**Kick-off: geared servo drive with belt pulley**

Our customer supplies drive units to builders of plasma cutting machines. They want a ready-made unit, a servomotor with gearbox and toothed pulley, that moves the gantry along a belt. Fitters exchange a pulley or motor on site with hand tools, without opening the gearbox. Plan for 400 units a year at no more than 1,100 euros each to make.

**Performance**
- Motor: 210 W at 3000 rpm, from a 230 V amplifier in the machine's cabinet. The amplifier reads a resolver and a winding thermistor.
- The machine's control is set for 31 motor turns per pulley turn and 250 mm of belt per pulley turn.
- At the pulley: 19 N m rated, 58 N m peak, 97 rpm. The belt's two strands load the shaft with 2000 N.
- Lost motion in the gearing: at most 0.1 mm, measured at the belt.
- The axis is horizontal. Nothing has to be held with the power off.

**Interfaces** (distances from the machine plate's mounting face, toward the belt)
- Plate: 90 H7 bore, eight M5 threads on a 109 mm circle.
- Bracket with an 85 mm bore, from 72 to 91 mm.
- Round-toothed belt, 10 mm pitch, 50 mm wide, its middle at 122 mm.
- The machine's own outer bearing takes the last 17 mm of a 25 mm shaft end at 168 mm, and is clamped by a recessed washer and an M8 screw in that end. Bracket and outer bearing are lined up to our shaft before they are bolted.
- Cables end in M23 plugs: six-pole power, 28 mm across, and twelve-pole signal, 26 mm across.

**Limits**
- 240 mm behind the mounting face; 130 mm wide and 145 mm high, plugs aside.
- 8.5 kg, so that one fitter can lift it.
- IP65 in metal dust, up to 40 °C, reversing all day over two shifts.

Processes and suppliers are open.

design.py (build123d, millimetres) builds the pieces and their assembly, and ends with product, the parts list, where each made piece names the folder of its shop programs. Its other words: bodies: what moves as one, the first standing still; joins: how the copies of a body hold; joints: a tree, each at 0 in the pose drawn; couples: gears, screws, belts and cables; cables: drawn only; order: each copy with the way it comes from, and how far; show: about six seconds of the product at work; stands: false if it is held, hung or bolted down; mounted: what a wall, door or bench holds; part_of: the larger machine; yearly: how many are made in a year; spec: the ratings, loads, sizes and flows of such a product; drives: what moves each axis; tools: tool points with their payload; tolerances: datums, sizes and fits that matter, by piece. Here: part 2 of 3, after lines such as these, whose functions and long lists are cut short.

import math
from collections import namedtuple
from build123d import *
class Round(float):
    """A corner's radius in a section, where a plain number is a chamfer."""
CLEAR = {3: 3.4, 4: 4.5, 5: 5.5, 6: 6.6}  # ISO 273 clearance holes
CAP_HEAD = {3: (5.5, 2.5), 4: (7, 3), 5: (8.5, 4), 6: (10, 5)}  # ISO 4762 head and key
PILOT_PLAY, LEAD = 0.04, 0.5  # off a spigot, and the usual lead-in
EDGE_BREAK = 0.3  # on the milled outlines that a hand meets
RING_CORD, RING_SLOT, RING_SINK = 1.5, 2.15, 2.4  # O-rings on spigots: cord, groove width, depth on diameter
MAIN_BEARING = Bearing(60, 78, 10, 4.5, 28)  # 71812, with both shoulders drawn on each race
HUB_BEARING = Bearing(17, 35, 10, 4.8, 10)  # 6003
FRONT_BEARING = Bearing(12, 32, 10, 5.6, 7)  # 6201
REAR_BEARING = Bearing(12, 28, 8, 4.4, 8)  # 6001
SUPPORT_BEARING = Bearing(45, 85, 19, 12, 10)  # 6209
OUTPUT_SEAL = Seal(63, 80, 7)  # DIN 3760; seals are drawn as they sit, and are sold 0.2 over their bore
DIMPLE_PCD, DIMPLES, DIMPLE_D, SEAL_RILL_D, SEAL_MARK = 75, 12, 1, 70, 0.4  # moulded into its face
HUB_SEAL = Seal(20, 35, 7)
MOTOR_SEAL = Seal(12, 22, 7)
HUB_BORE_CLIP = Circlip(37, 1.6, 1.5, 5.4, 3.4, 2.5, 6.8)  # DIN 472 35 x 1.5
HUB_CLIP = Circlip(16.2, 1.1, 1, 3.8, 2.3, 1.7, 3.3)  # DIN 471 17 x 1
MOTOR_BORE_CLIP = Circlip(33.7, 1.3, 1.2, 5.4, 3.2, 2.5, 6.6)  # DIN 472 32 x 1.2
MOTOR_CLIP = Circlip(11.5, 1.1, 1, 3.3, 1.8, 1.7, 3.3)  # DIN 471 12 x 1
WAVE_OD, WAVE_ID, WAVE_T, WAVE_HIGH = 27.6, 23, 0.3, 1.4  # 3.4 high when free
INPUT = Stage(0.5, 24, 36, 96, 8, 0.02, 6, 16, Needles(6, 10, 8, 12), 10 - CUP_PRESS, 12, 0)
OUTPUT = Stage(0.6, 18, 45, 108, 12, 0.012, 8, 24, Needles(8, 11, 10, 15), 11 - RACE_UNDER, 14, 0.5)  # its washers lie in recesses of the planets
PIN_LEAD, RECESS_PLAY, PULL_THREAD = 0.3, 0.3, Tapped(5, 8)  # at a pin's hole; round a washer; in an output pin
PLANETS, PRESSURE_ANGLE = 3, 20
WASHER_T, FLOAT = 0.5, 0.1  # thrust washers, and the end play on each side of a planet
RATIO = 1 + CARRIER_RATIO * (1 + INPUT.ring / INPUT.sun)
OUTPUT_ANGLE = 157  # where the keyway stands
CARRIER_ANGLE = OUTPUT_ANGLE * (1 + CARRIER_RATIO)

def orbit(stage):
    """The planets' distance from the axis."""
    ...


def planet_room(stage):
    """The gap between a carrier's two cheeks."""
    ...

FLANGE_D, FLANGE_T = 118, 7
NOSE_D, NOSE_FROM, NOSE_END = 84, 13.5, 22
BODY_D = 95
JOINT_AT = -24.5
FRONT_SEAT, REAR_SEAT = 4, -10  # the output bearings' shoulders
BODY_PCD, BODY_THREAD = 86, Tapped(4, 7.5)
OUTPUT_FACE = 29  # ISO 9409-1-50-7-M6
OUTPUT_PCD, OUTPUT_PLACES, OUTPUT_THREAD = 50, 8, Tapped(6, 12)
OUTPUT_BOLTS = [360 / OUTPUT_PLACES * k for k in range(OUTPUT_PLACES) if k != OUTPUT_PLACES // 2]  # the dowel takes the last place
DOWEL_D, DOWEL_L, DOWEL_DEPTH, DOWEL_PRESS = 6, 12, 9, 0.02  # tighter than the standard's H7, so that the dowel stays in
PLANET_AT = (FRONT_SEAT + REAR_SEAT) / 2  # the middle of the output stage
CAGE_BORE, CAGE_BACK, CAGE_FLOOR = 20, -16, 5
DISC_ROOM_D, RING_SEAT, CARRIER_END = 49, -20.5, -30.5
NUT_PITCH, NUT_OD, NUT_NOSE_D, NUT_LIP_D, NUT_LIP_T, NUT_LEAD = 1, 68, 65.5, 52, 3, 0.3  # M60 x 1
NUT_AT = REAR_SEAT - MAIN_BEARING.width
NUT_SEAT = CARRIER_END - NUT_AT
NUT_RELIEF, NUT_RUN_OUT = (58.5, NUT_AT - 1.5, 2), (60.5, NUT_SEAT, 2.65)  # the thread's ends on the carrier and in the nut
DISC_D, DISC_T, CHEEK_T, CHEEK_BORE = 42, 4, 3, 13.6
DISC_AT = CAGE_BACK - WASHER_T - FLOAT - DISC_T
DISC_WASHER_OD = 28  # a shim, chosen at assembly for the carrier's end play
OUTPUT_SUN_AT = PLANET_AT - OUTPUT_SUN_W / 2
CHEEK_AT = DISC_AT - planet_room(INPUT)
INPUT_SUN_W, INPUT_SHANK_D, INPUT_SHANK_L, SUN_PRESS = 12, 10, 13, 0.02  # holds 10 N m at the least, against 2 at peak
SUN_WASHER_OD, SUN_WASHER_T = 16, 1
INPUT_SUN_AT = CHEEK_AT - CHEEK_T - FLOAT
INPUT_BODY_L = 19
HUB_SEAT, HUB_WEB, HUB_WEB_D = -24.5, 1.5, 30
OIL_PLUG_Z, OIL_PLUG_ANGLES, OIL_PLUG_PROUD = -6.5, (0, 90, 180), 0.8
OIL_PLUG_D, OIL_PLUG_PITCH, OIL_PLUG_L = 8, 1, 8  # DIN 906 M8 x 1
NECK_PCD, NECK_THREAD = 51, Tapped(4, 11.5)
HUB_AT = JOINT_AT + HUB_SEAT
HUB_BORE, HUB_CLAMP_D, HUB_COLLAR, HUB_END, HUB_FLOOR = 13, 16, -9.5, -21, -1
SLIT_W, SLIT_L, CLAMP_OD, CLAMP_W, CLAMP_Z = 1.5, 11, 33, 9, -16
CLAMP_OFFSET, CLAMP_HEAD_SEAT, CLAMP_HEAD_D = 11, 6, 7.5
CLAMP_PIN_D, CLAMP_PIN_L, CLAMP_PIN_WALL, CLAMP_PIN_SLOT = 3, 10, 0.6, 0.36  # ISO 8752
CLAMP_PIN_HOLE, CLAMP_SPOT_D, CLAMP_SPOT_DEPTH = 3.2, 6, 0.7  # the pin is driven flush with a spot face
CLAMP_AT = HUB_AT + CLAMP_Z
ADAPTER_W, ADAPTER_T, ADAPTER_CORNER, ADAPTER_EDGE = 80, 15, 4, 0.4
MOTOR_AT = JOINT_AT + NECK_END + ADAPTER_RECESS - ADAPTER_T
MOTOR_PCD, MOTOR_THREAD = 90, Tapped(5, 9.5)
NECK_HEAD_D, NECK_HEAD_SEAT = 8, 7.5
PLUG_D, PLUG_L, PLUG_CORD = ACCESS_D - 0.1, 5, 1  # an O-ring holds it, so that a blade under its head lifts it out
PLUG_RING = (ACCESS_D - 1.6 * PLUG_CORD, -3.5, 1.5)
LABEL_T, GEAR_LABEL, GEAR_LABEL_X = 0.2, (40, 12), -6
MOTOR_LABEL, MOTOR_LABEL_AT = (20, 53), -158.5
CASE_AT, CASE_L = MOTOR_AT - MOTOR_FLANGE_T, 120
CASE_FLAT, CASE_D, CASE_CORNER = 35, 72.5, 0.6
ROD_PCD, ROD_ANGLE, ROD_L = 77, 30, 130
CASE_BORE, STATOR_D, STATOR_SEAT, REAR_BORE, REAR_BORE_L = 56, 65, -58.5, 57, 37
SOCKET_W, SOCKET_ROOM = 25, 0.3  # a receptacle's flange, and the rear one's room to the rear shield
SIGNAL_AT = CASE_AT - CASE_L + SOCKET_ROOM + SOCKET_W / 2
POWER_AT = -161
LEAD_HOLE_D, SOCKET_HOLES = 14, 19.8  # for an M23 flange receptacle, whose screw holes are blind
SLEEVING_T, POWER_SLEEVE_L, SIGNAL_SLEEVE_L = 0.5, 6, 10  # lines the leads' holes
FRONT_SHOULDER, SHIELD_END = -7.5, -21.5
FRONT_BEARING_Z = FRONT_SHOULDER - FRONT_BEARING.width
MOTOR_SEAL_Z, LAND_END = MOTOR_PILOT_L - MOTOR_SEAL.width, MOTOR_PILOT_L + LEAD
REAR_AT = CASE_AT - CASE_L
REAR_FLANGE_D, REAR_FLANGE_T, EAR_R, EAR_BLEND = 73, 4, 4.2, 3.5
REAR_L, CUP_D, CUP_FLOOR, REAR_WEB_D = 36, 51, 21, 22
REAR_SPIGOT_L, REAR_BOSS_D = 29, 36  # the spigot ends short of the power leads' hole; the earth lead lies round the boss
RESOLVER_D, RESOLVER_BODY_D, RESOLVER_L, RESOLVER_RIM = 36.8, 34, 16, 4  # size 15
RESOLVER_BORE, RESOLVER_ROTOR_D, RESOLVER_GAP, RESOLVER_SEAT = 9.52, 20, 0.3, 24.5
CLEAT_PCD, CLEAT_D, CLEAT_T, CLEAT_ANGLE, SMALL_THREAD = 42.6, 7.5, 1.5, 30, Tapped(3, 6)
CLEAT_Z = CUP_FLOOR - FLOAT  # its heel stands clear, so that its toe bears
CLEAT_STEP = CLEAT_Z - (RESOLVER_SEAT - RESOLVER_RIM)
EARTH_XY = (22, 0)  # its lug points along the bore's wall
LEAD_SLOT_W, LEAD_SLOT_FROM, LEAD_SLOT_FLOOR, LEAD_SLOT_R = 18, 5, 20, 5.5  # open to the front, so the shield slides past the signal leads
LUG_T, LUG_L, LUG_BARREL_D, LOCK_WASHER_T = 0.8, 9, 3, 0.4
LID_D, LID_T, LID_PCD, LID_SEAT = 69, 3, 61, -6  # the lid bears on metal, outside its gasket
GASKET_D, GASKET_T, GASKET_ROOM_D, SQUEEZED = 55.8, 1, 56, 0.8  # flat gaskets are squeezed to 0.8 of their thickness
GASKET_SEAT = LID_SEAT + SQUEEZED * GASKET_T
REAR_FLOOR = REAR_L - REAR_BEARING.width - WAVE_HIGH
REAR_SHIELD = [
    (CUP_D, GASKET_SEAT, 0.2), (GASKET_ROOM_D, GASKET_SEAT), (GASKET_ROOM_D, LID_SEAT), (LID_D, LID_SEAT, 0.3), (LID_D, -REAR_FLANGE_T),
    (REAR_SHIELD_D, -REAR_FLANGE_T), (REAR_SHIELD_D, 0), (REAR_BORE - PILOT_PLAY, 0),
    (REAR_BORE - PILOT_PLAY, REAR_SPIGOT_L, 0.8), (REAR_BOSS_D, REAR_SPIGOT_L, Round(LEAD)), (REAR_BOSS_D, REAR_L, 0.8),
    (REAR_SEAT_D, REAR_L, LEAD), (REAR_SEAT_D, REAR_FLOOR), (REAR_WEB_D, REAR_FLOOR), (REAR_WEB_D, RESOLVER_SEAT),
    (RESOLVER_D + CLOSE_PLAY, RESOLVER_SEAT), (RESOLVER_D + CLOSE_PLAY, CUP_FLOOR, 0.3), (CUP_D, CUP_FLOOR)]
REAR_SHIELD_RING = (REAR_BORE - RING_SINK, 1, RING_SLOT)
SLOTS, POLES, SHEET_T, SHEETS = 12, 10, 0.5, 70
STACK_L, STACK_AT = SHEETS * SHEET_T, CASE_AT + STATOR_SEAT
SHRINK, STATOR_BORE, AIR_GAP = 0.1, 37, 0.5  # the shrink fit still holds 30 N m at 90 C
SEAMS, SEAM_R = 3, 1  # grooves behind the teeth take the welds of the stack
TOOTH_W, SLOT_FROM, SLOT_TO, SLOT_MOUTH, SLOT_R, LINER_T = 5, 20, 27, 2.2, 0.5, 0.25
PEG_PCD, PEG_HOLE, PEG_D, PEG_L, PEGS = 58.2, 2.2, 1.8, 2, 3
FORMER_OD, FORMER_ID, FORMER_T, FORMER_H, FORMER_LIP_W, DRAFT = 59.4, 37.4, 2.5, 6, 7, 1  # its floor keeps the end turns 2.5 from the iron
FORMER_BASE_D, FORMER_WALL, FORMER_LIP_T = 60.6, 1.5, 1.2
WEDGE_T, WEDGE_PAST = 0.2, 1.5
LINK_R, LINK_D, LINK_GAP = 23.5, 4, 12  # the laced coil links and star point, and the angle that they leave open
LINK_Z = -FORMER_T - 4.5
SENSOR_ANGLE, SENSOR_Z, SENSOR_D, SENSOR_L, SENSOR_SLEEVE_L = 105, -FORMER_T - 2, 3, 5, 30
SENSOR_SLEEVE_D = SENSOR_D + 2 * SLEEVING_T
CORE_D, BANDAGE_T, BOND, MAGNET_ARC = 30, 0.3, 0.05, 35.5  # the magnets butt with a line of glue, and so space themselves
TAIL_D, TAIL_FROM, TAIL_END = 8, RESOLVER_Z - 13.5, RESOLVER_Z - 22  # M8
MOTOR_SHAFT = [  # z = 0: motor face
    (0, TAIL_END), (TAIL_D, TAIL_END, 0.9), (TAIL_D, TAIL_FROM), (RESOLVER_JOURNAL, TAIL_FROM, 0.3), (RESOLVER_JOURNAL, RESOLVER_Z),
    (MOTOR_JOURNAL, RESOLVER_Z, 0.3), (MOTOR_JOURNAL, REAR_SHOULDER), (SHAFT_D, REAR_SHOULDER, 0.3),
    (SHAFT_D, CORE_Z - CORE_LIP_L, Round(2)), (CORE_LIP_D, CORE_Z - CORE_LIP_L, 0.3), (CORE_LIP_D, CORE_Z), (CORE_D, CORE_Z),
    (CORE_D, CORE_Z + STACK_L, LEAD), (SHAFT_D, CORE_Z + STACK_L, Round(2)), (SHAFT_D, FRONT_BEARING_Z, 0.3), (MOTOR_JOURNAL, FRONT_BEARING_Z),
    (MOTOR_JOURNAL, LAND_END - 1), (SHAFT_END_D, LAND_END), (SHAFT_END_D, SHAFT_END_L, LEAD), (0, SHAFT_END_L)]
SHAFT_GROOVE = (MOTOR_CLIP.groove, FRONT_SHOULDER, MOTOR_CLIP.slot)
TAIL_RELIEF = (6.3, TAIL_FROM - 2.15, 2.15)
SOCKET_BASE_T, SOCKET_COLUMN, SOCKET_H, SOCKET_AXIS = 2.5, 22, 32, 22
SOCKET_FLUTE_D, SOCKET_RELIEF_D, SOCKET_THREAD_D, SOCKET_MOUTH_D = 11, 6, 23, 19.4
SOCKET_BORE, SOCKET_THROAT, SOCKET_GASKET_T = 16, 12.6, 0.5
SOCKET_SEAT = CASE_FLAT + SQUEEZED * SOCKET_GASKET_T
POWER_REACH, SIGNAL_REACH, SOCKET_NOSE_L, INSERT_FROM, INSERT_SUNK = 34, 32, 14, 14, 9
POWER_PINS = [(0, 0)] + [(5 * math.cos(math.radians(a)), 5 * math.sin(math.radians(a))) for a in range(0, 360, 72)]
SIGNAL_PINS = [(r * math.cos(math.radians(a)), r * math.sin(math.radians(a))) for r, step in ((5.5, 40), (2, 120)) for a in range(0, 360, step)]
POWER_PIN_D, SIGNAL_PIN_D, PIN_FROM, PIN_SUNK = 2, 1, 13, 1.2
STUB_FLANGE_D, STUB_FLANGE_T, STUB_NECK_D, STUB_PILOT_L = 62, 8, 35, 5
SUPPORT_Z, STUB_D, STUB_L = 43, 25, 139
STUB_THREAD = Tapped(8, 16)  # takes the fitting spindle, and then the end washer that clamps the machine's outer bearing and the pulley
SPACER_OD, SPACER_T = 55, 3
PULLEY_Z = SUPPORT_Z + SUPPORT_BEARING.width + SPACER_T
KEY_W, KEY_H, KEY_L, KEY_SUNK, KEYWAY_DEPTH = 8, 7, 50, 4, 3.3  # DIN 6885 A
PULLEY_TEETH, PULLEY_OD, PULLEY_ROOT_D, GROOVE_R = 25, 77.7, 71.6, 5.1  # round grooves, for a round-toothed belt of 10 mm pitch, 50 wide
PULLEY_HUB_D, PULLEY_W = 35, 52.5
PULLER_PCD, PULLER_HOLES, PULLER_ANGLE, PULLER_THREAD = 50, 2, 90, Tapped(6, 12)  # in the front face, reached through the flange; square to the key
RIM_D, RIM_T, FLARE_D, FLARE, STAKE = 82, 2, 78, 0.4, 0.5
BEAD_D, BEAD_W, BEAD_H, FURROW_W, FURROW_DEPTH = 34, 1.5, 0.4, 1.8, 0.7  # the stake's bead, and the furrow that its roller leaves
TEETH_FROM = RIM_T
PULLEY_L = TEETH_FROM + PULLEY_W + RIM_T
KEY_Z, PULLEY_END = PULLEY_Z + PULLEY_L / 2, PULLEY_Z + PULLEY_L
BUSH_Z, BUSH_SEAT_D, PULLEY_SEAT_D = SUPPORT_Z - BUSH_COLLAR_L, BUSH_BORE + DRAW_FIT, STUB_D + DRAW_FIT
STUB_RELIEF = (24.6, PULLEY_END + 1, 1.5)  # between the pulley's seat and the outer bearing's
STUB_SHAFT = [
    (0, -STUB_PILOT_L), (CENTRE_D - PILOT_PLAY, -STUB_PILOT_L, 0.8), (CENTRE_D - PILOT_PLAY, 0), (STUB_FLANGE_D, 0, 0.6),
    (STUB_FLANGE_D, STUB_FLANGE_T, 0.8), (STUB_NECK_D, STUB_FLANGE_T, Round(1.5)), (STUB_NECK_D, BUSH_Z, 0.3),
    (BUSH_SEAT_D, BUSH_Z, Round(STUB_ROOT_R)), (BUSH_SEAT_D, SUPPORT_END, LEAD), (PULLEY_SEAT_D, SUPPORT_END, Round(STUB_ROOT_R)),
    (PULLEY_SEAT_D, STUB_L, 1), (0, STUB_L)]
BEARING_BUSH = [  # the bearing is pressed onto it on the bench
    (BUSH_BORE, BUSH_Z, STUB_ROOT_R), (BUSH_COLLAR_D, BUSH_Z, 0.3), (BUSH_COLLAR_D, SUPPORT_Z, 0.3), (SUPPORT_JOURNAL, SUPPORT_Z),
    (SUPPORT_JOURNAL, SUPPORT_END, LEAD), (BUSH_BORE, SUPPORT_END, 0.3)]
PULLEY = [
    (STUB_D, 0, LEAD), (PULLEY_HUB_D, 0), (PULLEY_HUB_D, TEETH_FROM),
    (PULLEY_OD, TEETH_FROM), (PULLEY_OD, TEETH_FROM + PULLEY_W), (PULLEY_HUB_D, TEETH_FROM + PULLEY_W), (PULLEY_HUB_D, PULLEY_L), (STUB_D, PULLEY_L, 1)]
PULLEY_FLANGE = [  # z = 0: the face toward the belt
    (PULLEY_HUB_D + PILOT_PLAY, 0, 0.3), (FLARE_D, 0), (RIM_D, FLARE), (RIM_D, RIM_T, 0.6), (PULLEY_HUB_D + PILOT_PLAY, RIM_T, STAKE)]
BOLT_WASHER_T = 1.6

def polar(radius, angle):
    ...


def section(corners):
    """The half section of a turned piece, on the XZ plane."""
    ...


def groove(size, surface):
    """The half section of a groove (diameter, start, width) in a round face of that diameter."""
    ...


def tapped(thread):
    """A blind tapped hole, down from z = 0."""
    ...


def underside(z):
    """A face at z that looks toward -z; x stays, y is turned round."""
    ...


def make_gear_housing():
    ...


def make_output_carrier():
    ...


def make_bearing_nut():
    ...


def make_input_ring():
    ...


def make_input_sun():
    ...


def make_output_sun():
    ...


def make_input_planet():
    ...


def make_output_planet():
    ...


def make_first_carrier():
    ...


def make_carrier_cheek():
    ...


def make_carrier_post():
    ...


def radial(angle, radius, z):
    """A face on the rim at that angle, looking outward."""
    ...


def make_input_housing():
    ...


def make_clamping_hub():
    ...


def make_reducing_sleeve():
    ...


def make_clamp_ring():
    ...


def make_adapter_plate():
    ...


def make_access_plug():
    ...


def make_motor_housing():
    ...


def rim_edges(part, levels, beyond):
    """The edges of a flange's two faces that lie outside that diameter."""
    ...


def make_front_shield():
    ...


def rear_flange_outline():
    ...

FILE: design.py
def make_rear_shield():
    with BuildPart() as shield:
        revolve(section(REAR_SHIELD), Axis.Z)
        revolve(groove(REAR_SHIELD_RING, REAR_BORE), Axis.Z, mode=Mode.SUBTRACT)
        extrude(rear_flange_outline(), amount=2 * REAR_L, both=True, mode=Mode.INTERSECT)
        chamfer(rim_edges(shield, (-REAR_FLANGE_T, 0), (LID_D + REAR_FLANGE_D) / 2), EDGE_BREAK)
        with PolarLocations(ROD_PCD / 2, 4, ROD_ANGLE):
            Hole(CLEAR[4] / 2)
        with PolarLocations(LID_PCD / 2, 4, 45):
            Hole(SMALL_THREAD.d / 2, depth=-LID_SEAT)  # through the flange, outside both seals
        with Locations((0, 0, REAR_SPIGOT_L)):
            with PolarLocations(CLEAT_PCD / 2, 3, CLEAT_ANGLE):
                Hole(SMALL_THREAD.d / 2, depth=REAR_SPIGOT_L - CUP_FLOOR)
            with Locations(EARTH_XY):
                Hole(SMALL_THREAD.d / 2, depth=REAR_SPIGOT_L - CUP_FLOOR)
        with BuildSketch(radial(90, LEAD_SLOT_FLOOR, LEAD_SLOT_FROM)):
            RectangleRounded(REAR_L, LEAD_SLOT_W, LEAD_SLOT_R, align=(Align.MIN, Align.CENTER))
        extrude(amount=REAR_BORE / 2, mode=Mode.SUBTRACT)
    return shield.part


def make_rear_lid():
    with BuildPart() as lid:
        with BuildSketch():
            Circle(LID_D / 2)
            with PolarLocations(LID_PCD / 2, 4, 45):
                Circle(CLEAR[3] / 2, mode=Mode.SUBTRACT)
        extrude(amount=LID_T)
    return lid.part


def make_lid_gasket():
    with BuildPart() as gasket:
        with BuildSketch():
            Circle(GASKET_D / 2)
            Circle(CUP_D / 2, mode=Mode.SUBTRACT)
        extrude(amount=GASKET_T)
    return gasket.part


def slot_corners(inset=0):
    """A winding slot about +x, with its mouth to the bore; the teeth beside it have parallel flanks."""
    half, mouth = 180 / SLOTS, SLOT_MOUTH / 2 - inset
    side = [Vector(x, -TOOTH_W / 2 - inset).rotate(Axis.Z, half) for x in (SLOT_FROM + inset, SLOT_TO - inset)]
    lip = (side[0].X + (side[0].Y - mouth) * math.tan(math.radians(half)), mouth)
    upper = [(STATOR_BORE / 2 - 1, mouth), lip, *((p.X, p.Y) for p in side)]
    return [(x, -y) for x, y in upper] + [((SLOT_TO - inset) / math.cos(math.radians(half)), 0)] + upper[::-1]


def slot_sketch(inset=0):
    with BuildSketch() as slot:
        Polygon(*slot_corners(inset), align=None)
        fillet([v for v in slot.vertices() if abs(v.Y) > SLOT_MOUTH], SLOT_R - inset)
    return slot.sketch


def make_stator_lamination():
    with BuildPart() as sheet:
        with BuildSketch():
            Circle((STATOR_D + SHRINK) / 2)
            Circle(STATOR_BORE / 2, mode=Mode.SUBTRACT)
            with PolarLocations(0, SLOTS, 180 / SLOTS):
                add(slot_sketch(), mode=Mode.SUBTRACT)
            with PolarLocations(PEG_PCD / 2, PEGS):
                Circle(PEG_HOLE / 2, mode=Mode.SUBTRACT)
            with PolarLocations(STATOR_D / 2, SEAMS, 360 / SLOTS):
                Circle(SEAM_R, mode=Mode.SUBTRACT)
        extrude(amount=SHEET_T)
    return sheet.part


def make_coil_former():
    with BuildPart() as former:
        lean, inside, top, root = 2 * FORMER_H * math.tan(math.radians(DRAFT)), FORMER_OD - 2 * FORMER_WALL, FORMER_T + FORMER_H, Round(0.4)
        revolve(section([
            (FORMER_ID, 0), (FORMER_BASE_D, 0), (FORMER_BASE_D, FORMER_T), (FORMER_OD, FORMER_T, root), (FORMER_OD - lean, top),
            (inside + lean, top), (inside, FORMER_T, root), (FORMER_ID, FORMER_T)]), Axis.Z)
        with BuildSketch():
            with PolarLocations(0, SLOTS, 180 / SLOTS):
                add(slot_sketch())
        extrude(amount=top, mode=Mode.SUBTRACT)
        with BuildSketch(Plane.XY.offset(FORMER_T)):
            with PolarLocations(SLOT_FROM - 0.05, SLOTS):
                Rectangle(FORMER_LIP_T, FORMER_LIP_W, align=(Align.MAX, Align.CENTER))
        extrude(amount=FORMER_H - 2, taper=DRAFT)
        with PolarLocations(PEG_PCD / 2, PEGS):
            Cylinder(PEG_D / 2, PEG_L, align=(Align.CENTER, Align.CENTER, Align.MAX))
    return former.part


def make_motor_shaft():
    with BuildPart() as shaft:
        revolve(section(MOTOR_SHAFT), Axis.Z)
        revolve(groove(SHAFT_GROOVE, FRONT_BEARING.bore), Axis.Z, mode=Mode.SUBTRACT)
        revolve(groove(TAIL_RELIEF, TAIL_D), Axis.Z, mode=Mode.SUBTRACT)
    return shaft.part


# ================================================================ output
def make_stub_shaft():
    with BuildPart() as shaft:
        revolve(section(STUB_SHAFT), Axis.Z)
        revolve(groove(STUB_RELIEF, PULLEY_SEAT_D), Axis.Z, mode=Mode.SUBTRACT)
        with Locations(*[(*polar(OUTPUT_PCD / 2, angle), STUB_FLANGE_T) for angle in OUTPUT_BOLTS]):
            Hole(CLEAR[6] / 2, depth=STUB_FLANGE_T)
        with Locations((-OUTPUT_PCD / 2, 0, STUB_FLANGE_T)):
            Hole(DOWEL_D / 2 + 0.05, depth=STUB_FLANGE_T)
        with BuildSketch(radial(0, STUB_D / 2 - KEY_SUNK, KEY_Z)):
            SlotOverall(KEY_L, KEY_W)
        extrude(amount=KEY_H, mode=Mode.SUBTRACT)
        with Locations((0, 0, STUB_L)):
            add(tapped(STUB_THREAD), mode=Mode.SUBTRACT)
            CounterSinkHole(STUB_THREAD.d / 2, STUB_THREAD.d / 2 + 0.7, depth=1, counter_sink_angle=90)
    return shaft.part


def make_bearing_bush():
    with BuildPart() as bush:
        revolve(section(BEARING_BUSH), Axis.Z)
    return bush.part


def pulley_blank():
    """The pulley before its hub is staked over the flanges."""
    with BuildPart() as pulley:
        revolve(section(PULLEY), Axis.Z)
        with PolarLocations(PULLEY_ROOT_D / 2 + GROOVE_R, PULLEY_TEETH, 180 / PULLEY_TEETH):
            Hole(GROOVE_R, depth=2 * PULLEY_L)
        Box(STUB_D / 2 + KEYWAY_DEPTH, KEY_W, 2 * PULLEY_L, align=(Align.MIN, Align.CENTER, Align.CENTER), mode=Mode.SUBTRACT)
        with Locations((0, 0, TEETH_FROM + PULLEY_W)), PolarLocations(PULLER_PCD / 2, PULLER_HOLES, PULLER_ANGLE):
            add(tapped(PULLER_THREAD), mode=Mode.SUBTRACT)
    return pulley.part


def make_pulley():
    with BuildPart() as pulley:
        add(pulley_blank())
        for face, out in ((0, -1), (PULLEY_L, 1)):
            rim, top = BEAD_D + 2 * BEAD_W, face + out * BEAD_H
            revolve(section([(PULLEY_HUB_D, face), (PULLEY_HUB_D + 2 * STAKE, face), (PULLEY_HUB_D, face - out * STAKE)]), Axis.Z)
            revolve(section([(BEAD_D, face), (rim, face), (rim - 2 * BEAD_H, top), (BEAD_D + 2 * BEAD_H, top)]), Axis.Z)
            revolve(section([(BEAD_D - 2 * FURROW_W, face), (BEAD_D, face), (BEAD_D - FURROW_W, face - out * FURROW_DEPTH)]), Axis.Z, mode=Mode.SUBTRACT)
    return pulley.part


def make_pulley_flange():
    with BuildPart() as flange:
        revolve(section(PULLEY_FLANGE), Axis.Z)
        with PolarLocations(PULLER_PCD / 2, PULLER_HOLES, PULLER_ANGLE):
            Hole(CLEAR[PULLER_THREAD.d] / 2)
    return flange.part


# ================================================================ bought parts
def ring(bore, od, width, edge=0):
    with BuildPart() as part:
        Cylinder(od / 2, width, align=(Align.CENTER, Align.CENTER, Align.MIN))
        if bore:
            Hole(bore / 2)
        if edge:
            chamfer(part.edges().filter_by(GeomType.CIRCLE), edge)
    return part.part


def make_cap_screw(d, length):
    head, key = CAP_HEAD[d]
    with BuildPart() as screw:
        revolve(section([(0, -length), (d, -length, 0.12 * d), (d, 0), (head, 0), (head, d, 0.09 * d), (0, d)]), Axis.Z)
        with BuildSketch(Plane.XY.offset(d)):
            RegularPolygon(key / 2, 6, major_radius=False)
        extrude(amount=-0.55 * d, mode=Mode.SUBTRACT)
    return screw.part


def make_button_screw(length):
    """ISO 7380 M3."""
    with BuildPart() as screw:
        revolve(section([(0, -length), (3, -length, 0.3), (3, 0), (5.7, 0), (5.7, 0.3), (4.4, 1.2, Round(2.5)), (2.4, 1.65), (0, 1.65)]), Axis.Z)
        with BuildSketch(Plane.XY.offset(1.65)):
            RegularPolygon(1, 6, major_radius=False)
        extrude(amount=-1.04, mode=Mode.SUBTRACT)
    return screw.part


def make_thin_nut():
    with BuildPart() as nut:
        with BuildSketch():
            RegularPolygon(6.5, 6, major_radius=False)
        extrude(amount=4)
        revolve(section([(TAIL_D, 0), (15.2, 0, 1.1), (15.2, 4, 1.1), (TAIL_D, 4)]), Axis.Z, mode=Mode.INTERSECT)
    return nut.part


def make_bearing_ring(size, outer, sealed=True):
    """One ring of a ball bearing, on z = 0; a sealed bearing's shields go with its outer ring."""
    pitch, edge = (size.bore + size.od) / 2, 2 if size.width > 15 else 0.6
    land = pitch + (0.6 if outer else -0.6) * size.ball
    seat = size.od if outer else size.bore
    with BuildPart() as race:
        revolve(section([(land, 0), (seat, 0, Round(edge)), (seat, size.width, Round(edge)), (land, size.width)]), Axis.Z)
        with Locations((0, 0, size.width / 2)):
            Torus(pitch / 2, 0.505 * size.ball, mode=Mode.SUBTRACT)
        if outer and sealed:
            with Locations((0, 0, 0.4), (0, 0, size.width - 0.9)):
                add(ring(pitch - 0.6 * size.ball + 0.4, land + 0.2, 0.5))
    return race.part


def make_bearing_balls(size):
    pitch = (size.bore + size.od) / 2
    with BuildPart() as balls:
        with Locations((0, 0, size.width / 2 - 0.15 * size.ball)):
            add(ring(pitch - 0.35 * size.ball, pitch + 0.35 * size.ball, 0.3 * size.ball))  # the cage
        with Locations((0, 0, size.width / 2)), PolarLocations(pitch / 2, size.balls):
            Sphere(size.ball / 2)
    return balls.part


def make_needle_cup(size):
    wall, half = 0.5, size.width / 2
    with BuildPart() as cup:
        Cylinder(size.od / 2, size.width)
        fillet(cup.edges().filter_by(GeomType.CIRCLE), 0.4)
        Cylinder(size.od / 2 - wall, 2 * (half - wall), mode=Mode.SUBTRACT)
        Hole(size.bore / 2 + 0.3)
    return cup.part


def make_needles(size, short):
    """Needles in their cage, which is so much shorter than the bearing's width."""
    needle = 1.5
    middle = (size.bore + needle) / 2
    with BuildPart() as needles:
        Cylinder(middle + 0.25 * needle, size.width - short)  # the cage
        Hole(middle - 0.2 * needle)
        with PolarLocations(middle, size.needles):
            Cylinder(needle / 2 - 0.01, size.width - 2.2)
    return needles.part


def make_shaft_seal(size):
    """The air side lies on z = 0; the lip is drawn as it sits on the shaft."""
    room, w = (size.od - size.bore) / 2, size.width
    shell = [(0.93, 0), (1, 0.1), (1, 0.9), (0.93, 1), (0.76, 1), (0.72, 0.95), (0.72, 0.28)]
    lip = [(0.3, 0.28), (0.25, 0.42), (0.3, 0.56), (0.4, 0.62), (0.4, 0.72), (0.36, 0.88), (0.23, 0.95), (0, 0.72), (0.18, 0.28), (0, 0.1), (0, 0.04), (0.2, 0.06), (0.24, 0)]
    with BuildPart() as seal:
        revolve(section([(size.bore + 2 * a * room, b * w) for a, b in shell] + [(size.bore + 2 * a * w, b * w) for a, b in lip]), Axis.Z)
    return seal.part


def make_output_seal():
    with BuildPart() as seal:
        add(make_shaft_seal(OUTPUT_SEAL))
        revolve(section([(SEAL_RILL_D - 2 * SEAL_MARK, 0), (SEAL_RILL_D + 2 * SEAL_MARK, 0), (SEAL_RILL_D, SEAL_MARK)]), Axis.Z, mode=Mode.SUBTRACT)
        with PolarLocations(DIMPLE_PCD / 2, DIMPLES):
            Hole(DIMPLE_D / 2, depth=SEAL_MARK)
    return seal.part


def make_output_pin():
    """ISO 8735: the thread in its rear end takes a puller."""
    with BuildPart() as pin:
        add(ring(0, OUTPUT.pin, OUTPUT.pin_l, LEAD))
        with Locations(underside(0)):
            add(tapped(PULL_THREAD), mode=Mode.SUBTRACT)
    return pin.part


def make_clamp_pin():
    with BuildPart() as pin:
        bore = CLAMP_PIN_D - 2 * CLAMP_PIN_WALL
        revolve(section([(bore, -CLAMP_PIN_L), (CLAMP_PIN_D, -CLAMP_PIN_L, 0.3), (CLAMP_PIN_D, 0, 0.3), (bore, 0)]), Axis.Z)
        Box(CLAMP_PIN_SLOT, CLAMP_PIN_D, 2 * CLAMP_PIN_L, align=(Align.CENTER, Align.MAX, Align.CENTER), mode=Mode.SUBTRACT)
    return pin.part


def make_o_ring(bore, cord=RING_CORD):
    with BuildPart() as o_ring:
        Torus((bore + cord) / 2, cord / 2)
    return o_ring.part


def make_bore_circlip(size):
    outer = size.groove / 2
    reach, across = outer - size.lug + size.hole, size.gap / 2 + size.hole
    turn = math.asin(across / reach)
    with BuildPart() as clip:
        with BuildSketch() as flat:
            Circle(outer + size.back)
            with Locations((0, -0.2 * size.back)):
                Circle(outer - 0.8 * size.back, mode=Mode.SUBTRACT)
            with Locations(Rot(0, 0, math.degrees(turn))), Locations((-size.gap / 4, -outer)):
                Rectangle(2 * size.hole + size.gap / 2, 2 * size.lug)
            mirror(about=Plane.YZ)
            Circle(outer, mode=Mode.INTERSECT)
            Rectangle(size.gap, 2 * outer, align=(Align.CENTER, Align.MAX), mode=Mode.SUBTRACT)
            fillet(flat.vertices(), 0.2 * size.back)
            with Locations(*[(side * across, -reach * math.cos(turn)) for side in (-1, 1)]):
                Circle(size.hole / 2, mode=Mode.SUBTRACT)
        extrude(amount=size.t)
    return clip.part


def make_shaft_circlip(size):
    inner, across = size.groove / 2, size.gap / 2 + size.hole
    with BuildPart() as clip:
        with BuildSketch() as flat:
            with Locations((0, 0.2 * size.back)):
                Circle(inner + 0.8 * size.back)
            with Locations((-across, -0.6 * inner), (across, -0.6 * inner)):
                Rectangle(2 * size.hole, inner + size.lug, align=(Align.CENTER, Align.MAX))
            Circle(inner + size.lug, mode=Mode.INTERSECT)
            Circle(inner, mode=Mode.SUBTRACT)
            Rectangle(size.gap, inner + 2 * size.lug, align=(Align.CENTER, Align.MAX), mode=Mode.SUBTRACT)
            fillet(flat.vertices(), 0.15 * size.back)
            down = math.sqrt((inner + size.lug - size.hole) ** 2 - across**2)
            with Locations((-across, -down), (across, -down)):
                Circle(size.hole / 2, mode=Mode.SUBTRACT)
        extrude(amount=size.t)
    return clip.part


def make_wave_washer():
    wave = (WAVE_HIGH - WAVE_T) / 2
    rims = [Edge.make_spline([(*polar(d / 2, a), wave + wave * math.cos(math.radians(3 * a))) for a in range(0, 360, 10)], periodic=True) for d in (WAVE_ID, WAVE_OD)]
    with BuildPart() as washer:
        extrude(Face.make_surface_from_curves(*rims), amount=WAVE_T, dir=(0, 0, 1))
    return washer.part


def make_oil_plug():
    with BuildPart() as plug:
        revolve(section([(0, -OIL_PLUG_L), (OIL_PLUG_D, -OIL_PLUG_L, 0.6), (OIL_PLUG_D, 0, LEAD), (0, 0)]), Axis.Z)
        with BuildSketch():
            RegularPolygon(2, 6, major_radius=False)
        extrude(amount=-4, mode=Mode.SUBTRACT)
    return plug.part


def make_key():
    with BuildPart() as key:
        with BuildSketch():
            SlotOverall(KEY_L, KEY_W)
        extrude(amount=KEY_H)
        chamfer(key.edges().filter_by(Plane.XY), 0.3)
    return key.part


def make_label(size):
    with BuildPart() as label:
        with BuildSketch():
            RectangleRounded(*size, 1)
        extrude(amount=LABEL_T)
    return label.part


def make_slot_liner():
    with BuildPart() as liner:
        with BuildSketch():
            add(slot_sketch())
            add(slot_sketch(LINER_T), mode=Mode.SUBTRACT)
            Circle(FORMER_ID / 2, mode=Mode.SUBTRACT)
        extrude(amount=STACK_L / 2 + FORMER_T, both=True)
    return liner.part


def make_slot_wedge():
    """Its foot lies behind both lips of the liner, and its doubled web stands between the coils."""
    half, back = math.pi / SLOTS, SLOT_FROM + LINER_T
    edge = [Vector(x, -TOOTH_W / 2 - SLOT_R).rotate(Axis.Z, math.degrees(half)) for x in (back, back + WEDGE_T)]
    fold = (back + WEDGE_T) / math.cos(half) - WEDGE_T * math.tan(half)
    upper = [*((p.X, p.Y) for p in edge), (fold, WEDGE_T), ((SLOT_TO - LINER_T) / math.cos(half) - WEDGE_T, WEDGE_T)]
    with BuildPart() as wedge:
        with BuildSketch():
            Polygon((back / math.cos(half), 0), *((x, -y) for x, y in upper), *upper[::-1], align=None)
        extrude(amount=STACK_L / 2 + FORMER_T + WEDGE_PAST, both=True)
    return wedge.part


def coil():
    """One tooth's coil, about +x, as the wire's outline."""
    inside, long = TOOTH_W + 2 * LINER_T, STACK_L + 2 * FORMER_T
    with BuildPart() as wire:
        for x in (SLOT_FROM + 2 * LINER_T, SLOT_TO - 2 * LINER_T):
            build = x * math.tan(math.pi / SLOTS) - LINER_T - inside / 2
            with BuildSketch(Plane.YZ.offset(x)):
                RectangleRounded(inside + 2 * build, long + 2 * build, build)
        loft()
        Box(STATOR_D, inside, long, mode=Mode.SUBTRACT)
    return wire.part


def make_stator_winding():
    with BuildPart() as winding:
        with Locations((0, 0, STACK_L / 2)), PolarLocations(0, SLOTS):
            add(coil())
        links = [(2 * LINK_R + a * LINK_D, LINK_Z + b * LINK_D / 2, 0.6) for a, b in ((-1, -1), (1, -1), (1, 1), (-1, 1))]
        revolve(section(links).rotate(Axis.Z, SENSOR_ANGLE + LINK_GAP / 2), Axis.Z, 360 - LINK_GAP)
        with Locations((*polar(LINK_R, SENSOR_ANGLE), SENSOR_Z)):  # the turns give way to the thermistor's sleeve
            Cylinder((SENSOR_SLEEVE_D + BOND) / 2, SENSOR_L, align=(Align.CENTER, Align.CENTER, Align.MAX), mode=Mode.SUBTRACT)
    return winding.part


def make_sensor_sleeve():
    """Shut at z = 0."""
    with BuildPart() as sleeve:
        Cylinder(SENSOR_SLEEVE_D / 2, SENSOR_SLEEVE_L, align=(Align.CENTER, Align.CENTER, Align.MIN))
        with Locations((0, 0, SENSOR_SLEEVE_L)):
            Hole(SENSOR_D / 2, depth=SENSOR_SLEEVE_L - SLEEVING_T)
    return sleeve.part


def make_magnet():
    inner, outer = CORE_D + 2 * BOND, STATOR_BORE - 2 * (AIR_GAP + BANDAGE_T)
    with BuildPart() as magnet:
        revolve(section([(inner, 0, LEAD), (outer, 0), (outer, STACK_L), (inner, STACK_L, LEAD)]), Axis.Z, MAGNET_ARC)
    return magnet.part

def make_resolver_stator():
    """z = 0 is its seat; the cleats bear behind the rim."""
    bore = RESOLVER_ROTOR_D + 2 * RESOLVER_GAP
    with BuildPart() as stator:
        revolve(section([
            (bore, -RESOLVER_L), (RESOLVER_BODY_D, -RESOLVER_L, Round(1.5)), (RESOLVER_BODY_D, -RESOLVER_RIM), (RESOLVER_D, -RESOLVER_RIM),
            (RESOLVER_D, 0, 0.6), (bore, 0)]), Axis.Z)
    return stator.part


def make_cleat():
    """A synchro cleat: its heel is at z = 0, and its toe, toward -x, lies on the resolver's rim."""
    with BuildPart() as cleat:
        Cylinder(CLEAT_D / 2, CLEAT_T + CLEAT_STEP, align=(Align.CENTER, Align.CENTER, Align.MIN))
        with Locations((-2, 0, 0)):
            Box(CLEAT_D, CLEAT_D, CLEAT_STEP, align=(Align.MAX, Align.CENTER, Align.MIN), mode=Mode.SUBTRACT)
        Hole(1.6)
    return cleat.part


def make_earth_lug():
    with BuildPart() as lug:
        with BuildSketch():
            Circle(3)
            Rectangle(LUG_BARREL_D, LUG_L - 3, align=(Align.CENTER, Align.MIN))
            Circle(1.6, mode=Mode.SUBTRACT)
        extrude(amount=LUG_T)
        with BuildSketch(Plane((0, LUG_L, LUG_BARREL_D / 2 + 0.1), z_dir=(0, -1, 0))):
            Circle(LUG_BARREL_D / 2)
        extrude(amount=4.5)
    return lug.part


def make_lock_washer():
    """DIN 6798 A, drawn flat."""
    with BuildPart() as washer:
        with BuildSketch():
            Circle(3)
            Circle(1.6, mode=Mode.SUBTRACT)
            with PolarLocations(3, 9):
                Rectangle(1.4, 0.3, mode=Mode.SUBTRACT)
        extrude(amount=LOCK_WASHER_T)
    return washer.part


def make_sleeving(hole, length):
    return ring(hole - 2 * SLEEVING_T, hole, length)


def socket_flange():
    with BuildSketch() as flange:
        RectangleRounded(SOCKET_W, SOCKET_W, 3)
        Circle(SOCKET_BORE / 2, mode=Mode.SUBTRACT)
        with GridLocations(SOCKET_HOLES, SOCKET_HOLES, 2, 2):
            Circle(CLEAR[3] / 2, mode=Mode.SUBTRACT)
    return flange.sketch


def barrel(corners):
    """A turned shape about a receptacle's mouth; the section's z is the receptacle's x."""
    with BuildPart() as turned:
        revolve(section(corners), Axis.Z)
    return Location((0, 0, SOCKET_AXIS), (0, 90, 0)) * turned.part


def make_socket_elbow(reach):
    end = reach - SOCKET_NOSE_L
    with BuildPart() as elbow:
        with BuildSketch(Plane.XY.offset(SOCKET_BASE_T)):
            Rectangle(SOCKET_COLUMN, SOCKET_COLUMN)
            with GridLocations(SOCKET_COLUMN - 1, SOCKET_COLUMN - 1, 2, 2):
                Circle(SOCKET_FLUTE_D / 2, mode=Mode.SUBTRACT)
        extrude(amount=SOCKET_H - SOCKET_BASE_T)
        chamfer(elbow.edges().group_by(Axis.Z)[-1], LEAD)
        add(barrel([(0, 0), (18, 0), (18, 9), (21, 13), (21, end - 4), (SOCKET_THREAD_D, end - 4, LEAD), (SOCKET_THREAD_D, end, LEAD), (0, end)]))
        with Locations((0, 0, SOCKET_BASE_T)), GridLocations(SOCKET_HOLES, SOCKET_HOLES, 2, 2):
            Cylinder(SOCKET_RELIEF_D / 2, SOCKET_H, align=(Align.CENTER, Align.CENTER, Align.MIN), mode=Mode.SUBTRACT)
        extrude(socket_flange(), amount=SOCKET_BASE_T)
        Cylinder(SOCKET_BORE / 2, SOCKET_AXIS + SOCKET_BORE / 2 + 0.5, align=(Align.CENTER, Align.CENTER, Align.MIN), mode=Mode.SUBTRACT)
        add(barrel([(0, 0), (SOCKET_THROAT, 0), (SOCKET_THROAT, INSERT_FROM), (SOCKET_BORE, INSERT_FROM), (SOCKET_BORE, end), (0, end)]), mode=Mode.SUBTRACT)
    return elbow.part


def make_socket_nose(reach):
    start, d = reach - SOCKET_NOSE_L, SOCKET_THREAD_D  # M23 x 1
    with BuildPart() as nose:
        add(barrel([
            (SOCKET_BORE, start), (d - 1, start), (d - 1, start + 3), (d, start + 3, 0.4), (d, reach - 5, 0.4),
            (d - 1.6, reach - 5), (d - 1.6, reach, 0.3), (SOCKET_MOUTH_D, reach, 0.3), (SOCKET_MOUTH_D, reach - INSERT_SUNK), (SOCKET_BORE, reach - INSERT_SUNK)]))
    return nose.part


def make_socket_insert(reach, pins, pin_d):
    face = reach - INSERT_SUNK
    with BuildPart() as insert:
        add(barrel([
            (0, INSERT_FROM), (SOCKET_BORE, INSERT_FROM), (SOCKET_BORE, face), (SOCKET_MOUTH_D, face), (SOCKET_MOUTH_D, reach - 1),
            (SOCKET_MOUTH_D - 1.6, reach - 1), (SOCKET_MOUTH_D - 1.6, face + 1), (0, face + 1)]))
        with Locations((face, 0, SOCKET_AXIS + SOCKET_MOUTH_D / 2 - 0.3)):  # the key for the plug
            Box(INSERT_SUNK - 2, 1.6, 1.5, align=(Align.MIN, Align.CENTER, Align.MAX))
        with Locations(Plane((0, 0, SOCKET_AXIS), x_dir=(0, 1, 0), z_dir=(1, 0, 0))), Locations(*pins):
            Hole(pin_d / 2, depth=reach)
    return insert.part


def make_contact(reach, pin_d):
    with BuildPart() as pin:
        revolve(section([(0, PIN_FROM), (pin_d, PIN_FROM), (pin_d, reach - PIN_SUNK, Round(0.4 * pin_d)), (0, reach - PIN_SUNK)]), Axis.Z)
    return pin.part


def make_socket_gasket():
    with BuildPart() as gasket:
        extrude(socket_flange(), amount=SOCKET_GASKET_T)
    return gasket.part


# ================================================================ places
AXIS = Location((0, 0, FLANGE_D / 2), (90, 0, 0))  # the pulley points to -y
FLIP = Rot(180, 0, 0)


def at(station, angle=0, radius=0):
    """On the axis at a station, turned by an angle, and moved out along it."""
    return AXIS * Rot(0, 0, angle) * Pos(radius, 0, station)


def round_about(station, radius, count, first=0):
    return [at(station, first + 360 / count * k, radius) for k in range(count)]


def planet_places(stage, station):
    return round_about(station, orbit(stage), PLANETS, OUTPUT_ANGLE if stage is OUTPUT else CARRIER_ANGLE)


def socket_at(station):
    return AXIS * Pos(0, SOCKET_SEAT, station) * Rot(-90, 0, 0)


def contact_places(station, pins):
    return [socket_at(station) * Pos(0, across, SOCKET_AXIS + up) * Rot(0, 90, 0) for across, up in pins]


INPUT_PLANETS = planet_places(INPUT, DISC_AT - planet_room(INPUT) / 2)
OUTPUT_PLANETS = planet_places(OUTPUT, PLANET_AT)
OUTPUT_PLANET_RATIO, INPUT_PLANET_RATIO = -OUTPUT.ring / OUTPUT.planet, -INPUT.ring / INPUT.planet  # against their carriers
OUTPUT_PLANET_SPIN, INPUT_PLANET_SPIN = OUTPUT_ANGLE * OUTPUT_PLANET_RATIO, (CARRIER_ANGLE - OUTPUT_ANGLE) * INPUT_PLANET_RATIO
MAIN_BEARINGS = [at(FRONT_SEAT), at(NUT_AT)]
PULLEY_AT = OUTPUT_FACE + PULLEY_Z
BOLTS = [at(OUTPUT_FACE + STUB_FLANGE_T, OUTPUT_ANGLE + angle, OUTPUT_PCD / 2) for angle in OUTPUT_BOLTS]
CLEATS = [place * FLIP for place in round_about(REAR_AT + CLEAT_Z, CLEAT_PCD / 2, 3, CLEAT_ANGLE)]
SOCKETS = [socket_at(POWER_AT), socket_at(SIGNAL_AT)]
SOCKET_SCREWS = [(x * SOCKET_HOLES / 2, y * SOCKET_HOLES / 2, SOCKET_BASE_T) for x in (-1, 1) for y in (-1, 1)]
LID_AT = REAR_AT + LID_SEAT - LID_T
PLUG = at(CLAMP_AT) * Pos(-ADAPTER_W / 2, -CLAMP_OFFSET) * Rot(0, -90, 0)
EARTH = at(REAR_AT + REAR_SPIGOT_L) * Pos(*EARTH_XY)
SENSOR_AT = STACK_AT + SENSOR_Z
LEADS_AT = STACK_AT + LINK_Z - LINK_D / 2

if __name__ == "__main__":
    lamination, former, liner, magnet = make_stator_lamination(), make_coil_former(), make_slot_liner(), make_magnet()
    wedge, post = make_slot_wedge(), make_carrier_post()
    input_planet, output_planet, pulley_flange = make_input_planet(), make_output_planet(), make_pulley_flange()
    input_cup, input_needles = make_needle_cup(INPUT.needles), make_needles(INPUT.needles, 1.2)
    output_needles = make_needles(OUTPUT.needles, 0.2)
    input_washer, output_washer = ring(INPUT.pin, INPUT.washer, WASHER_T), ring(OUTPUT.pin, OUTPUT.washer, WASHER_T + OUTPUT.recess)
    input_pin, output_pin = ring(0, INPUT.pin, INPUT.pin_l, 0.4), make_output_pin()
    main_outer, main_inner = make_bearing_ring(MAIN_BEARING, True, sealed=False), make_bearing_ring(MAIN_BEARING, False)
    main_balls, oil_plug, cleat, socket_gasket = make_bearing_balls(MAIN_BEARING), make_oil_plug(), make_cleat(), make_socket_gasket()
    m3x8, m4x16, m4x25 = make_cap_screw(3, 8), make_cap_screw(4, 16), make_cap_screw(4, 25)
    m5x16, m6x20, tie_rod, bolt_washer = make_cap_screw(5, 16), make_cap_screw(6, 20), make_cap_screw(4, ROD_L), ring(6.4, 12, BOLT_WASHER_T)
    button_screw, power_pin, signal_pin = make_button_screw(8), make_contact(POWER_REACH, POWER_PIN_D), make_contact(SIGNAL_REACH, SIGNAL_PIN_D)

    assembly = Compound(children=[
        at(0) * make_gear_housing(),  # Gear housing-1
        at(0, OUTPUT_ANGLE) * make_output_carrier(),  # Output carrier-1
        *[place * main_outer for place in MAIN_BEARINGS],  # Output bearing outer ring
        *[place * main_inner for place in MAIN_BEARINGS],  # Output bearing inner ring
        *[place * main_balls for place in MAIN_BEARINGS],  # Output bearing balls
        at(NUT_AT, OUTPUT_ANGLE) * make_bearing_nut(),  # Bearing nut-1
        at(NOSE_END) * FLIP * make_output_seal(),  # Output seal-1
        *[place * Rot(0, 0, OUTPUT_PLANET_SPIN) * output_planet for place in OUTPUT_PLANETS],  # Output planet
        *[place * output_needles for place in OUTPUT_PLANETS],  # Output needles
        *[place * side * Pos(0, 0, OUTPUT.width / 2 - OUTPUT.recess + FLOAT) * output_washer for place in OUTPUT_PLANETS for side in (Pos(), FLIP)],  # Output thrust washer
        *[place * output_pin for place in planet_places(OUTPUT, CAGE_BACK)],  # Output planet pin
        at(OUTPUT_SUN_AT, CARRIER_ANGLE) * make_output_sun(),  # Output sun-1
        at(RING_SEAT, OUTPUT_ANGLE) * make_input_ring(),  # Input ring gear-1
        at(DISC_AT, CARRIER_ANGLE) * make_first_carrier(),  # First carrier-1
        at(CHEEK_AT, CARRIER_ANGLE) * make_carrier_cheek(),  # Carrier cheek-1
        *[place * post for place in round_about(CHEEK_AT, orbit(INPUT), PLANETS, CARRIER_ANGLE + 180 / PLANETS)],  # Carrier post
        at(DISC_AT + DISC_T) * ring(CAGE_BORE, DISC_WASHER_OD, WASHER_T),  # Carrier thrust washer-1
        *[place * Rot(0, 0, INPUT_PLANET_SPIN) * input_planet for place in INPUT_PLANETS],  # Input planet
        *[place * input_cup for place in INPUT_PLANETS],  # Input needle cup
        *[place * input_needles for place in INPUT_PLANETS],  # Input needles
        *[place * side * Pos(0, 0, INPUT.width / 2 + FLOAT) * input_washer for place in INPUT_PLANETS for side in (Pos(), FLIP)],  # Input thrust washer
        *[place * input_pin for place in planet_places(INPUT, CHEEK_AT - CHEEK_T + FLOAT)],  # Input planet pin
        at(INPUT_SUN_AT, OUTPUT_ANGLE * RATIO + 180 / INPUT.sun) * make_input_sun(),  # Input sun-1
        at(INPUT_SUN_AT - SUN_WASHER_T) * ring(INPUT_SHANK_D + 0.05, SUN_WASHER_OD, SUN_WASHER_T),  # Sun thrust washer-1
        at(JOINT_AT) * make_input_housing(),  # Input housing-1
        at(JOINT_AT + RING_SLOT / 2) * make_o_ring(75),  # Housing O-ring-1
        *[place * FLIP * m4x25 for place in round_about(JOINT_AT - INPUT_BODY_L, BODY_PCD / 2, 4, 45)],  # Housing screw
        *[AXIS * radial(angle, BODY_D / 2 + OIL_PLUG_PROUD, JOINT_AT + OIL_PLUG_Z).location * oil_plug for angle in OIL_PLUG_ANGLES],  # Oil plug
        at(HUB_AT) * make_clamping_hub(),  # Clamping hub-1
        at(HUB_AT) * make_bearing_ring(HUB_BEARING, True),  # Hub bearing outer ring-1
        at(HUB_AT) * make_bearing_ring(HUB_BEARING, False),  # Hub bearing inner ring-1
        at(HUB_AT) * make_bearing_balls(HUB_BEARING),  # Hub bearing balls-1
        at(HUB_AT + HUB_BEARING.width) * make_bore_circlip(HUB_BORE_CLIP),  # Hub bore circlip-1
        at(HUB_AT + HUB_BEARING.width) * make_shaft_circlip(HUB_CLIP),  # Hub circlip-1
        at(HUB_AT - HUB_WEB - HUB_SEAL.width) * make_shaft_seal(HUB_SEAL),  # Hub seal-1
        at(HUB_AT + HUB_FLOOR) * make_reducing_sleeve(),  # Reducing sleeve-1
        at(CLAMP_AT) * make_clamp_ring(),  # Clamp ring-1
        at(CLAMP_AT) * Pos(-CLAMP_HEAD_SEAT, -CLAMP_OFFSET) * Rot(0, -90, 0) * m4x16,  # Clamp screw-1
        AXIS * radial(90, CLAMP_OD / 2 - CLAMP_SPOT_DEPTH, CLAMP_AT).location * make_clamp_pin(),  # Clamp ring pin-1
        at(MOTOR_AT) * make_adapter_plate(),  # Adapter plate-1
        *[place * FLIP * m4x16 for place in round_about(MOTOR_AT + NECK_HEAD_SEAT, NECK_PCD / 2, 4)],  # Adapter screw
        PLUG * make_access_plug(),  # Access plug-1
        PLUG * Pos(0, 0, PLUG_RING[1] + PLUG_RING[2] / 2) * make_o_ring(6.3, PLUG_CORD),  # Plug O-ring-1
        at(MOTOR_AT + ADAPTER_T / 2) * Pos(GEAR_LABEL_X, ADAPTER_W / 2) * Rot(-90, 0, 0) * make_label(GEAR_LABEL),  # Gearbox rating plate-1
        *[place * FLIP * m5x16 for place in round_about(CASE_AT, MOTOR_PCD / 2, 4, 45)],  # Motor screw
        at(MOTOR_AT) * make_front_shield(),  # Front shield-1
        at(CASE_AT) * make_motor_housing(),  # Motor housing-1
        at(REAR_AT) * make_rear_shield(),  # Rear shield-1
        at(CASE_AT - RING_SLOT / 2) * make_o_ring(62),  # Front O-ring-1
        at(REAR_AT + REAR_SHIELD_RING[1] + RING_SLOT / 2) * make_o_ring(54),  # Rear O-ring-1
        *[place * FLIP * tie_rod for place in round_about(REAR_AT - REAR_FLANGE_T, ROD_PCD / 2, 4, ROD_ANGLE)],  # Tie rod
        at(REAR_AT + GASKET_SEAT - GASKET_T) * make_lid_gasket(),  # Lid gasket-1
        at(LID_AT) * make_rear_lid(),  # Rear lid-1
        *[place * FLIP * m3x8 for place in round_about(LID_AT, LID_PCD / 2, 4, 45)],  # Lid screw
        at(MOTOR_LABEL_AT, 0, CASE_FLAT) * Rot(0, 90, 90) * make_label(MOTOR_LABEL),  # Motor rating plate-1
        *[at(STACK_AT + SHEET_T * k) * lamination for k in range(SHEETS)],  # Stator lamination
        *[place * former for place in (at(STACK_AT + STACK_L), at(STACK_AT) * FLIP)],  # Coil former
        *[place * liner for place in round_about(STACK_AT + STACK_L / 2, 0, SLOTS, 180 / SLOTS)],  # Slot liner
        at(STACK_AT) * make_stator_winding(),  # Stator winding-1
        *[place * wedge for place in round_about(STACK_AT + STACK_L / 2, 0, SLOTS, 180 / SLOTS)],  # Slot wedge
        at(SENSOR_AT, SENSOR_ANGLE, LINK_R) * FLIP * make_sensor_sleeve(),  # Sensor lead sleeve-1
        at(SENSOR_AT - SLEEVING_T, SENSOR_ANGLE, LINK_R) * FLIP * ring(0, SENSOR_D, SENSOR_L, LEAD),  # Thermistor-1
        at(MOTOR_AT) * make_motor_shaft(),  # Motor shaft-1
        *[place * magnet for place in round_about(STACK_AT, 0, POLES)],  # Rotor magnet
        at(STACK_AT) * ring(STATOR_BORE - 2 * (AIR_GAP + BANDAGE_T) + BOND, STATOR_BORE - 2 * AIR_GAP, STACK_L),  # Rotor bandage-1
        at(MOTOR_AT + FRONT_BEARING_Z) * make_bearing_ring(FRONT_BEARING, True),  # Front bearing outer ring-1
        at(MOTOR_AT + FRONT_BEARING_Z) * make_bearing_ring(FRONT_BEARING, False),  # Front bearing inner ring-1
        at(MOTOR_AT + FRONT_BEARING_Z) * make_bearing_balls(FRONT_BEARING),  # Front bearing balls-1
        at(MOTOR_AT + FRONT_BEARING_Z) * FLIP * make_bore_circlip(MOTOR_BORE_CLIP),  # Motor bore circlip-1
        at(MOTOR_AT + FRONT_SHOULDER) * make_shaft_circlip(MOTOR_CLIP),  # Motor shaft circlip-1
        at(MOTOR_AT + MOTOR_SEAL_Z) * make_shaft_seal(MOTOR_SEAL),  # Motor seal-1
        at(REAR_AT + REAR_L) * FLIP * make_bearing_ring(REAR_BEARING, True),  # Rear bearing outer ring-1
        at(REAR_AT + REAR_L) * FLIP * make_bearing_ring(REAR_BEARING, False),  # Rear bearing inner ring-1
        at(REAR_AT + REAR_L) * FLIP * make_bearing_balls(REAR_BEARING),  # Rear bearing balls-1
        at(REAR_AT + REAR_FLOOR) * make_wave_washer(),  # Wave washer-1
        at(REAR_AT + RESOLVER_SEAT) * make_resolver_stator(),  # Resolver stator-1
        at(REAR_AT + RESOLVER_SEAT) * FLIP * ring(RESOLVER_BORE, RESOLVER_ROTOR_D, RESOLVER_L, 0.6),  # Resolver rotor-1
        at(REAR_AT + RESOLVER_SEAT - RESOLVER_L) * FLIP * make_thin_nut(),  # Resolver nut, thread lock-1
        *[place * cleat for place in CLEATS],  # Resolver cleat
        *[place * Pos(0, 0, CLEAT_T + CLEAT_STEP) * m3x8 for place in CLEATS],  # Cleat screw
        EARTH * make_earth_lug(),  # Earth terminal-1
        EARTH * Pos(0, 0, LUG_T) * make_lock_washer(),  # Earth lock washer-1
        EARTH * Pos(0, 0, LUG_T + LOCK_WASHER_T) * m3x8,  # Earth screw-1
        SOCKETS[0] * Pos(0, 0, CASE_FLAT - SOCKET_SEAT) * FLIP * make_sleeving(LEAD_HOLE_D, POWER_SLEEVE_L),  # Power lead sleeve-1
        SOCKETS[1] * Pos(0, 0, CASE_FLAT - SOCKET_SEAT) * FLIP * make_sleeving(LEAD_HOLE_D, SIGNAL_SLEEVE_L),  # Signal lead sleeve-1
        *[place * Pos(0, 0, CASE_FLAT - SOCKET_SEAT) * socket_gasket for place in SOCKETS],  # Connector gasket
        *[place * Pos(*spot) * button_screw for place in SOCKETS for spot in SOCKET_SCREWS],  # Connector screw
        SOCKETS[0] * make_socket_elbow(POWER_REACH),  # Power connector elbow-1
        SOCKETS[0] * make_socket_nose(POWER_REACH),  # Power connector nose-1
        SOCKETS[0] * make_socket_insert(POWER_REACH, POWER_PINS, POWER_PIN_D),  # Power connector insert-1
        *[place * power_pin for place in contact_places(POWER_AT, POWER_PINS)],  # Power connector pin
        SOCKETS[1] * make_socket_elbow(SIGNAL_REACH),  # Signal connector elbow-1
        SOCKETS[1] * make_socket_nose(SIGNAL_REACH),  # Signal connector nose-1
        SOCKETS[1] * make_socket_insert(SIGNAL_REACH, SIGNAL_PINS, SIGNAL_PIN_D),  # Signal connector insert-1
        *[place * signal_pin for place in contact_places(SIGNAL_AT, SIGNAL_PINS)],  # Signal connector pin
        at(OUTPUT_FACE, OUTPUT_ANGLE) * make_stub_shaft(),  # Stub shaft-1
        at(OUTPUT_FACE - DOWEL_DEPTH + 0.5, OUTPUT_ANGLE, -OUTPUT_PCD / 2) * ring(0, DOWEL_D, DOWEL_L, 0.4),  # Flange dowel-1
        *[place * bolt_washer for place in BOLTS],  # Flange washer
        *[place * Pos(0, 0, BOLT_WASHER_T) * m6x20 for place in BOLTS],  # Flange screw
        at(OUTPUT_FACE) * make_bearing_bush(),  # Bearing bush-1
        at(OUTPUT_FACE + SUPPORT_Z) * make_bearing_ring(SUPPORT_BEARING, True),  # Support bearing outer ring-1
        at(OUTPUT_FACE + SUPPORT_Z) * make_bearing_ring(SUPPORT_BEARING, False),  # Support bearing inner ring-1
        at(OUTPUT_FACE + SUPPORT_Z) * make_bearing_balls(SUPPORT_BEARING),  # Support bearing balls-1
        at(PULLEY_AT - SPACER_T) * ring(SUPPORT_BEARING.bore + 0.1, SPACER_OD, SPACER_T),  # Pulley spacer-1
        at(OUTPUT_FACE, OUTPUT_ANGLE) * radial(0, STUB_D / 2 - KEY_SUNK, KEY_Z).location * make_key(),  # Pulley key-1
        at(PULLEY_AT, OUTPUT_ANGLE) * make_pulley(),  # Pulley-1
        *[place * pulley_flange for place in (at(PULLEY_AT + TEETH_FROM, OUTPUT_ANGLE) * FLIP, at(PULLEY_AT + TEETH_FROM + PULLEY_W, OUTPUT_ANGLE))],  # Pulley flange
    ])


# ================================================================ product
def copies(piece, count):
    return [f"{piece}-{k + 1}" for k in range(count)]


def made(name, material, finish, **more):
    return {name: {"folder": name.lower().replace(" ", "_"), "material": material, "finish": finish, **more}}


def bought(name, sold_as, material, finish, grams, **more):
    return {name: {"bought": sold_as, "material": material, "finish": finish, "grams": grams, **more}}


def standard(name, size, finish="zinc steel"):
    return {name: {"bought": size, "finish": finish}}


def bearing(name, sold_as, outer, inner, balls):
    return {
        **bought(f"{name} outer ring", sold_as, "bearing steel", "ground steel", outer),
        **bought(f"{name} inner ring", sold_as, "bearing steel", "ground steel", inner),
        **bought(f"{name} balls", sold_as, "steel balls in a cage", "bright steel", balls)}


def receptacle(name, sold_as, pin_grams):
    return {
        **bought(f"{name} elbow", sold_as, "zinc", "#97845f paint", 62), **bought(f"{name} nose", sold_as, "brass", "#c4c6c8 nickel", 14),
        **bought(f"{name} insert", sold_as, "PBT-GF30 V0", "black plastic", 4), **bought(f"{name} pin", sold_as, "brass", "gold", pin_grams)}


def thread(male, d, pitch, start, end):
    return [{"male": male, "d": d, "pitch": pitch, "from": [0, 0, start], "to": [0, 0, end]}]


BLUE, BLACK = "#3b3f86 paint", "#2e2d2b paint"
ALLOY, GEAR_STEEL, LIGHT = "alloy steel 42CrMo4", "case-hardening steel 16MnCr5", "aluminium 6061-T6"
PIECES = {
    **made("Gear housing", ALLOY, "#8b8880 steel"),
    **made("Output carrier", ALLOY, "ground steel", threads=thread(True, MAIN_BEARING.bore, NUT_PITCH, CARRIER_END, NUT_RELIEF[1])),
    **made("Bearing nut", "steel C45", "steel", threads=thread(False, MAIN_BEARING.bore, NUT_PITCH, NUT_SEAT, 0)),
    **made("Output planet", GEAR_STEEL, "ground steel"), **made("Output sun", GEAR_STEEL, "ground steel"),
    **made("Input planet", GEAR_STEEL, "ground steel"), **made("Input sun", GEAR_STEEL, "ground steel"),
    **made("Input ring gear", ALLOY, "ground steel"), **made("First carrier", ALLOY, "steel"), **made("Carrier cheek", ALLOY, "steel"),
    **made("Input housing", LIGHT, BLUE), **made("Adapter plate", LIGHT, BLUE), **made("Access plug", "brass C360", "brass"),
    **made("Clamping hub", ALLOY, "ground steel"), **made("Reducing sleeve", "steel C45", "steel"), **made("Clamp ring", ALLOY, "steel"),
    **made("Motor housing", "aluminium 6063-T6", BLACK), **made("Front shield", LIGHT, BLACK), **made("Rear shield", LIGHT, BLACK),
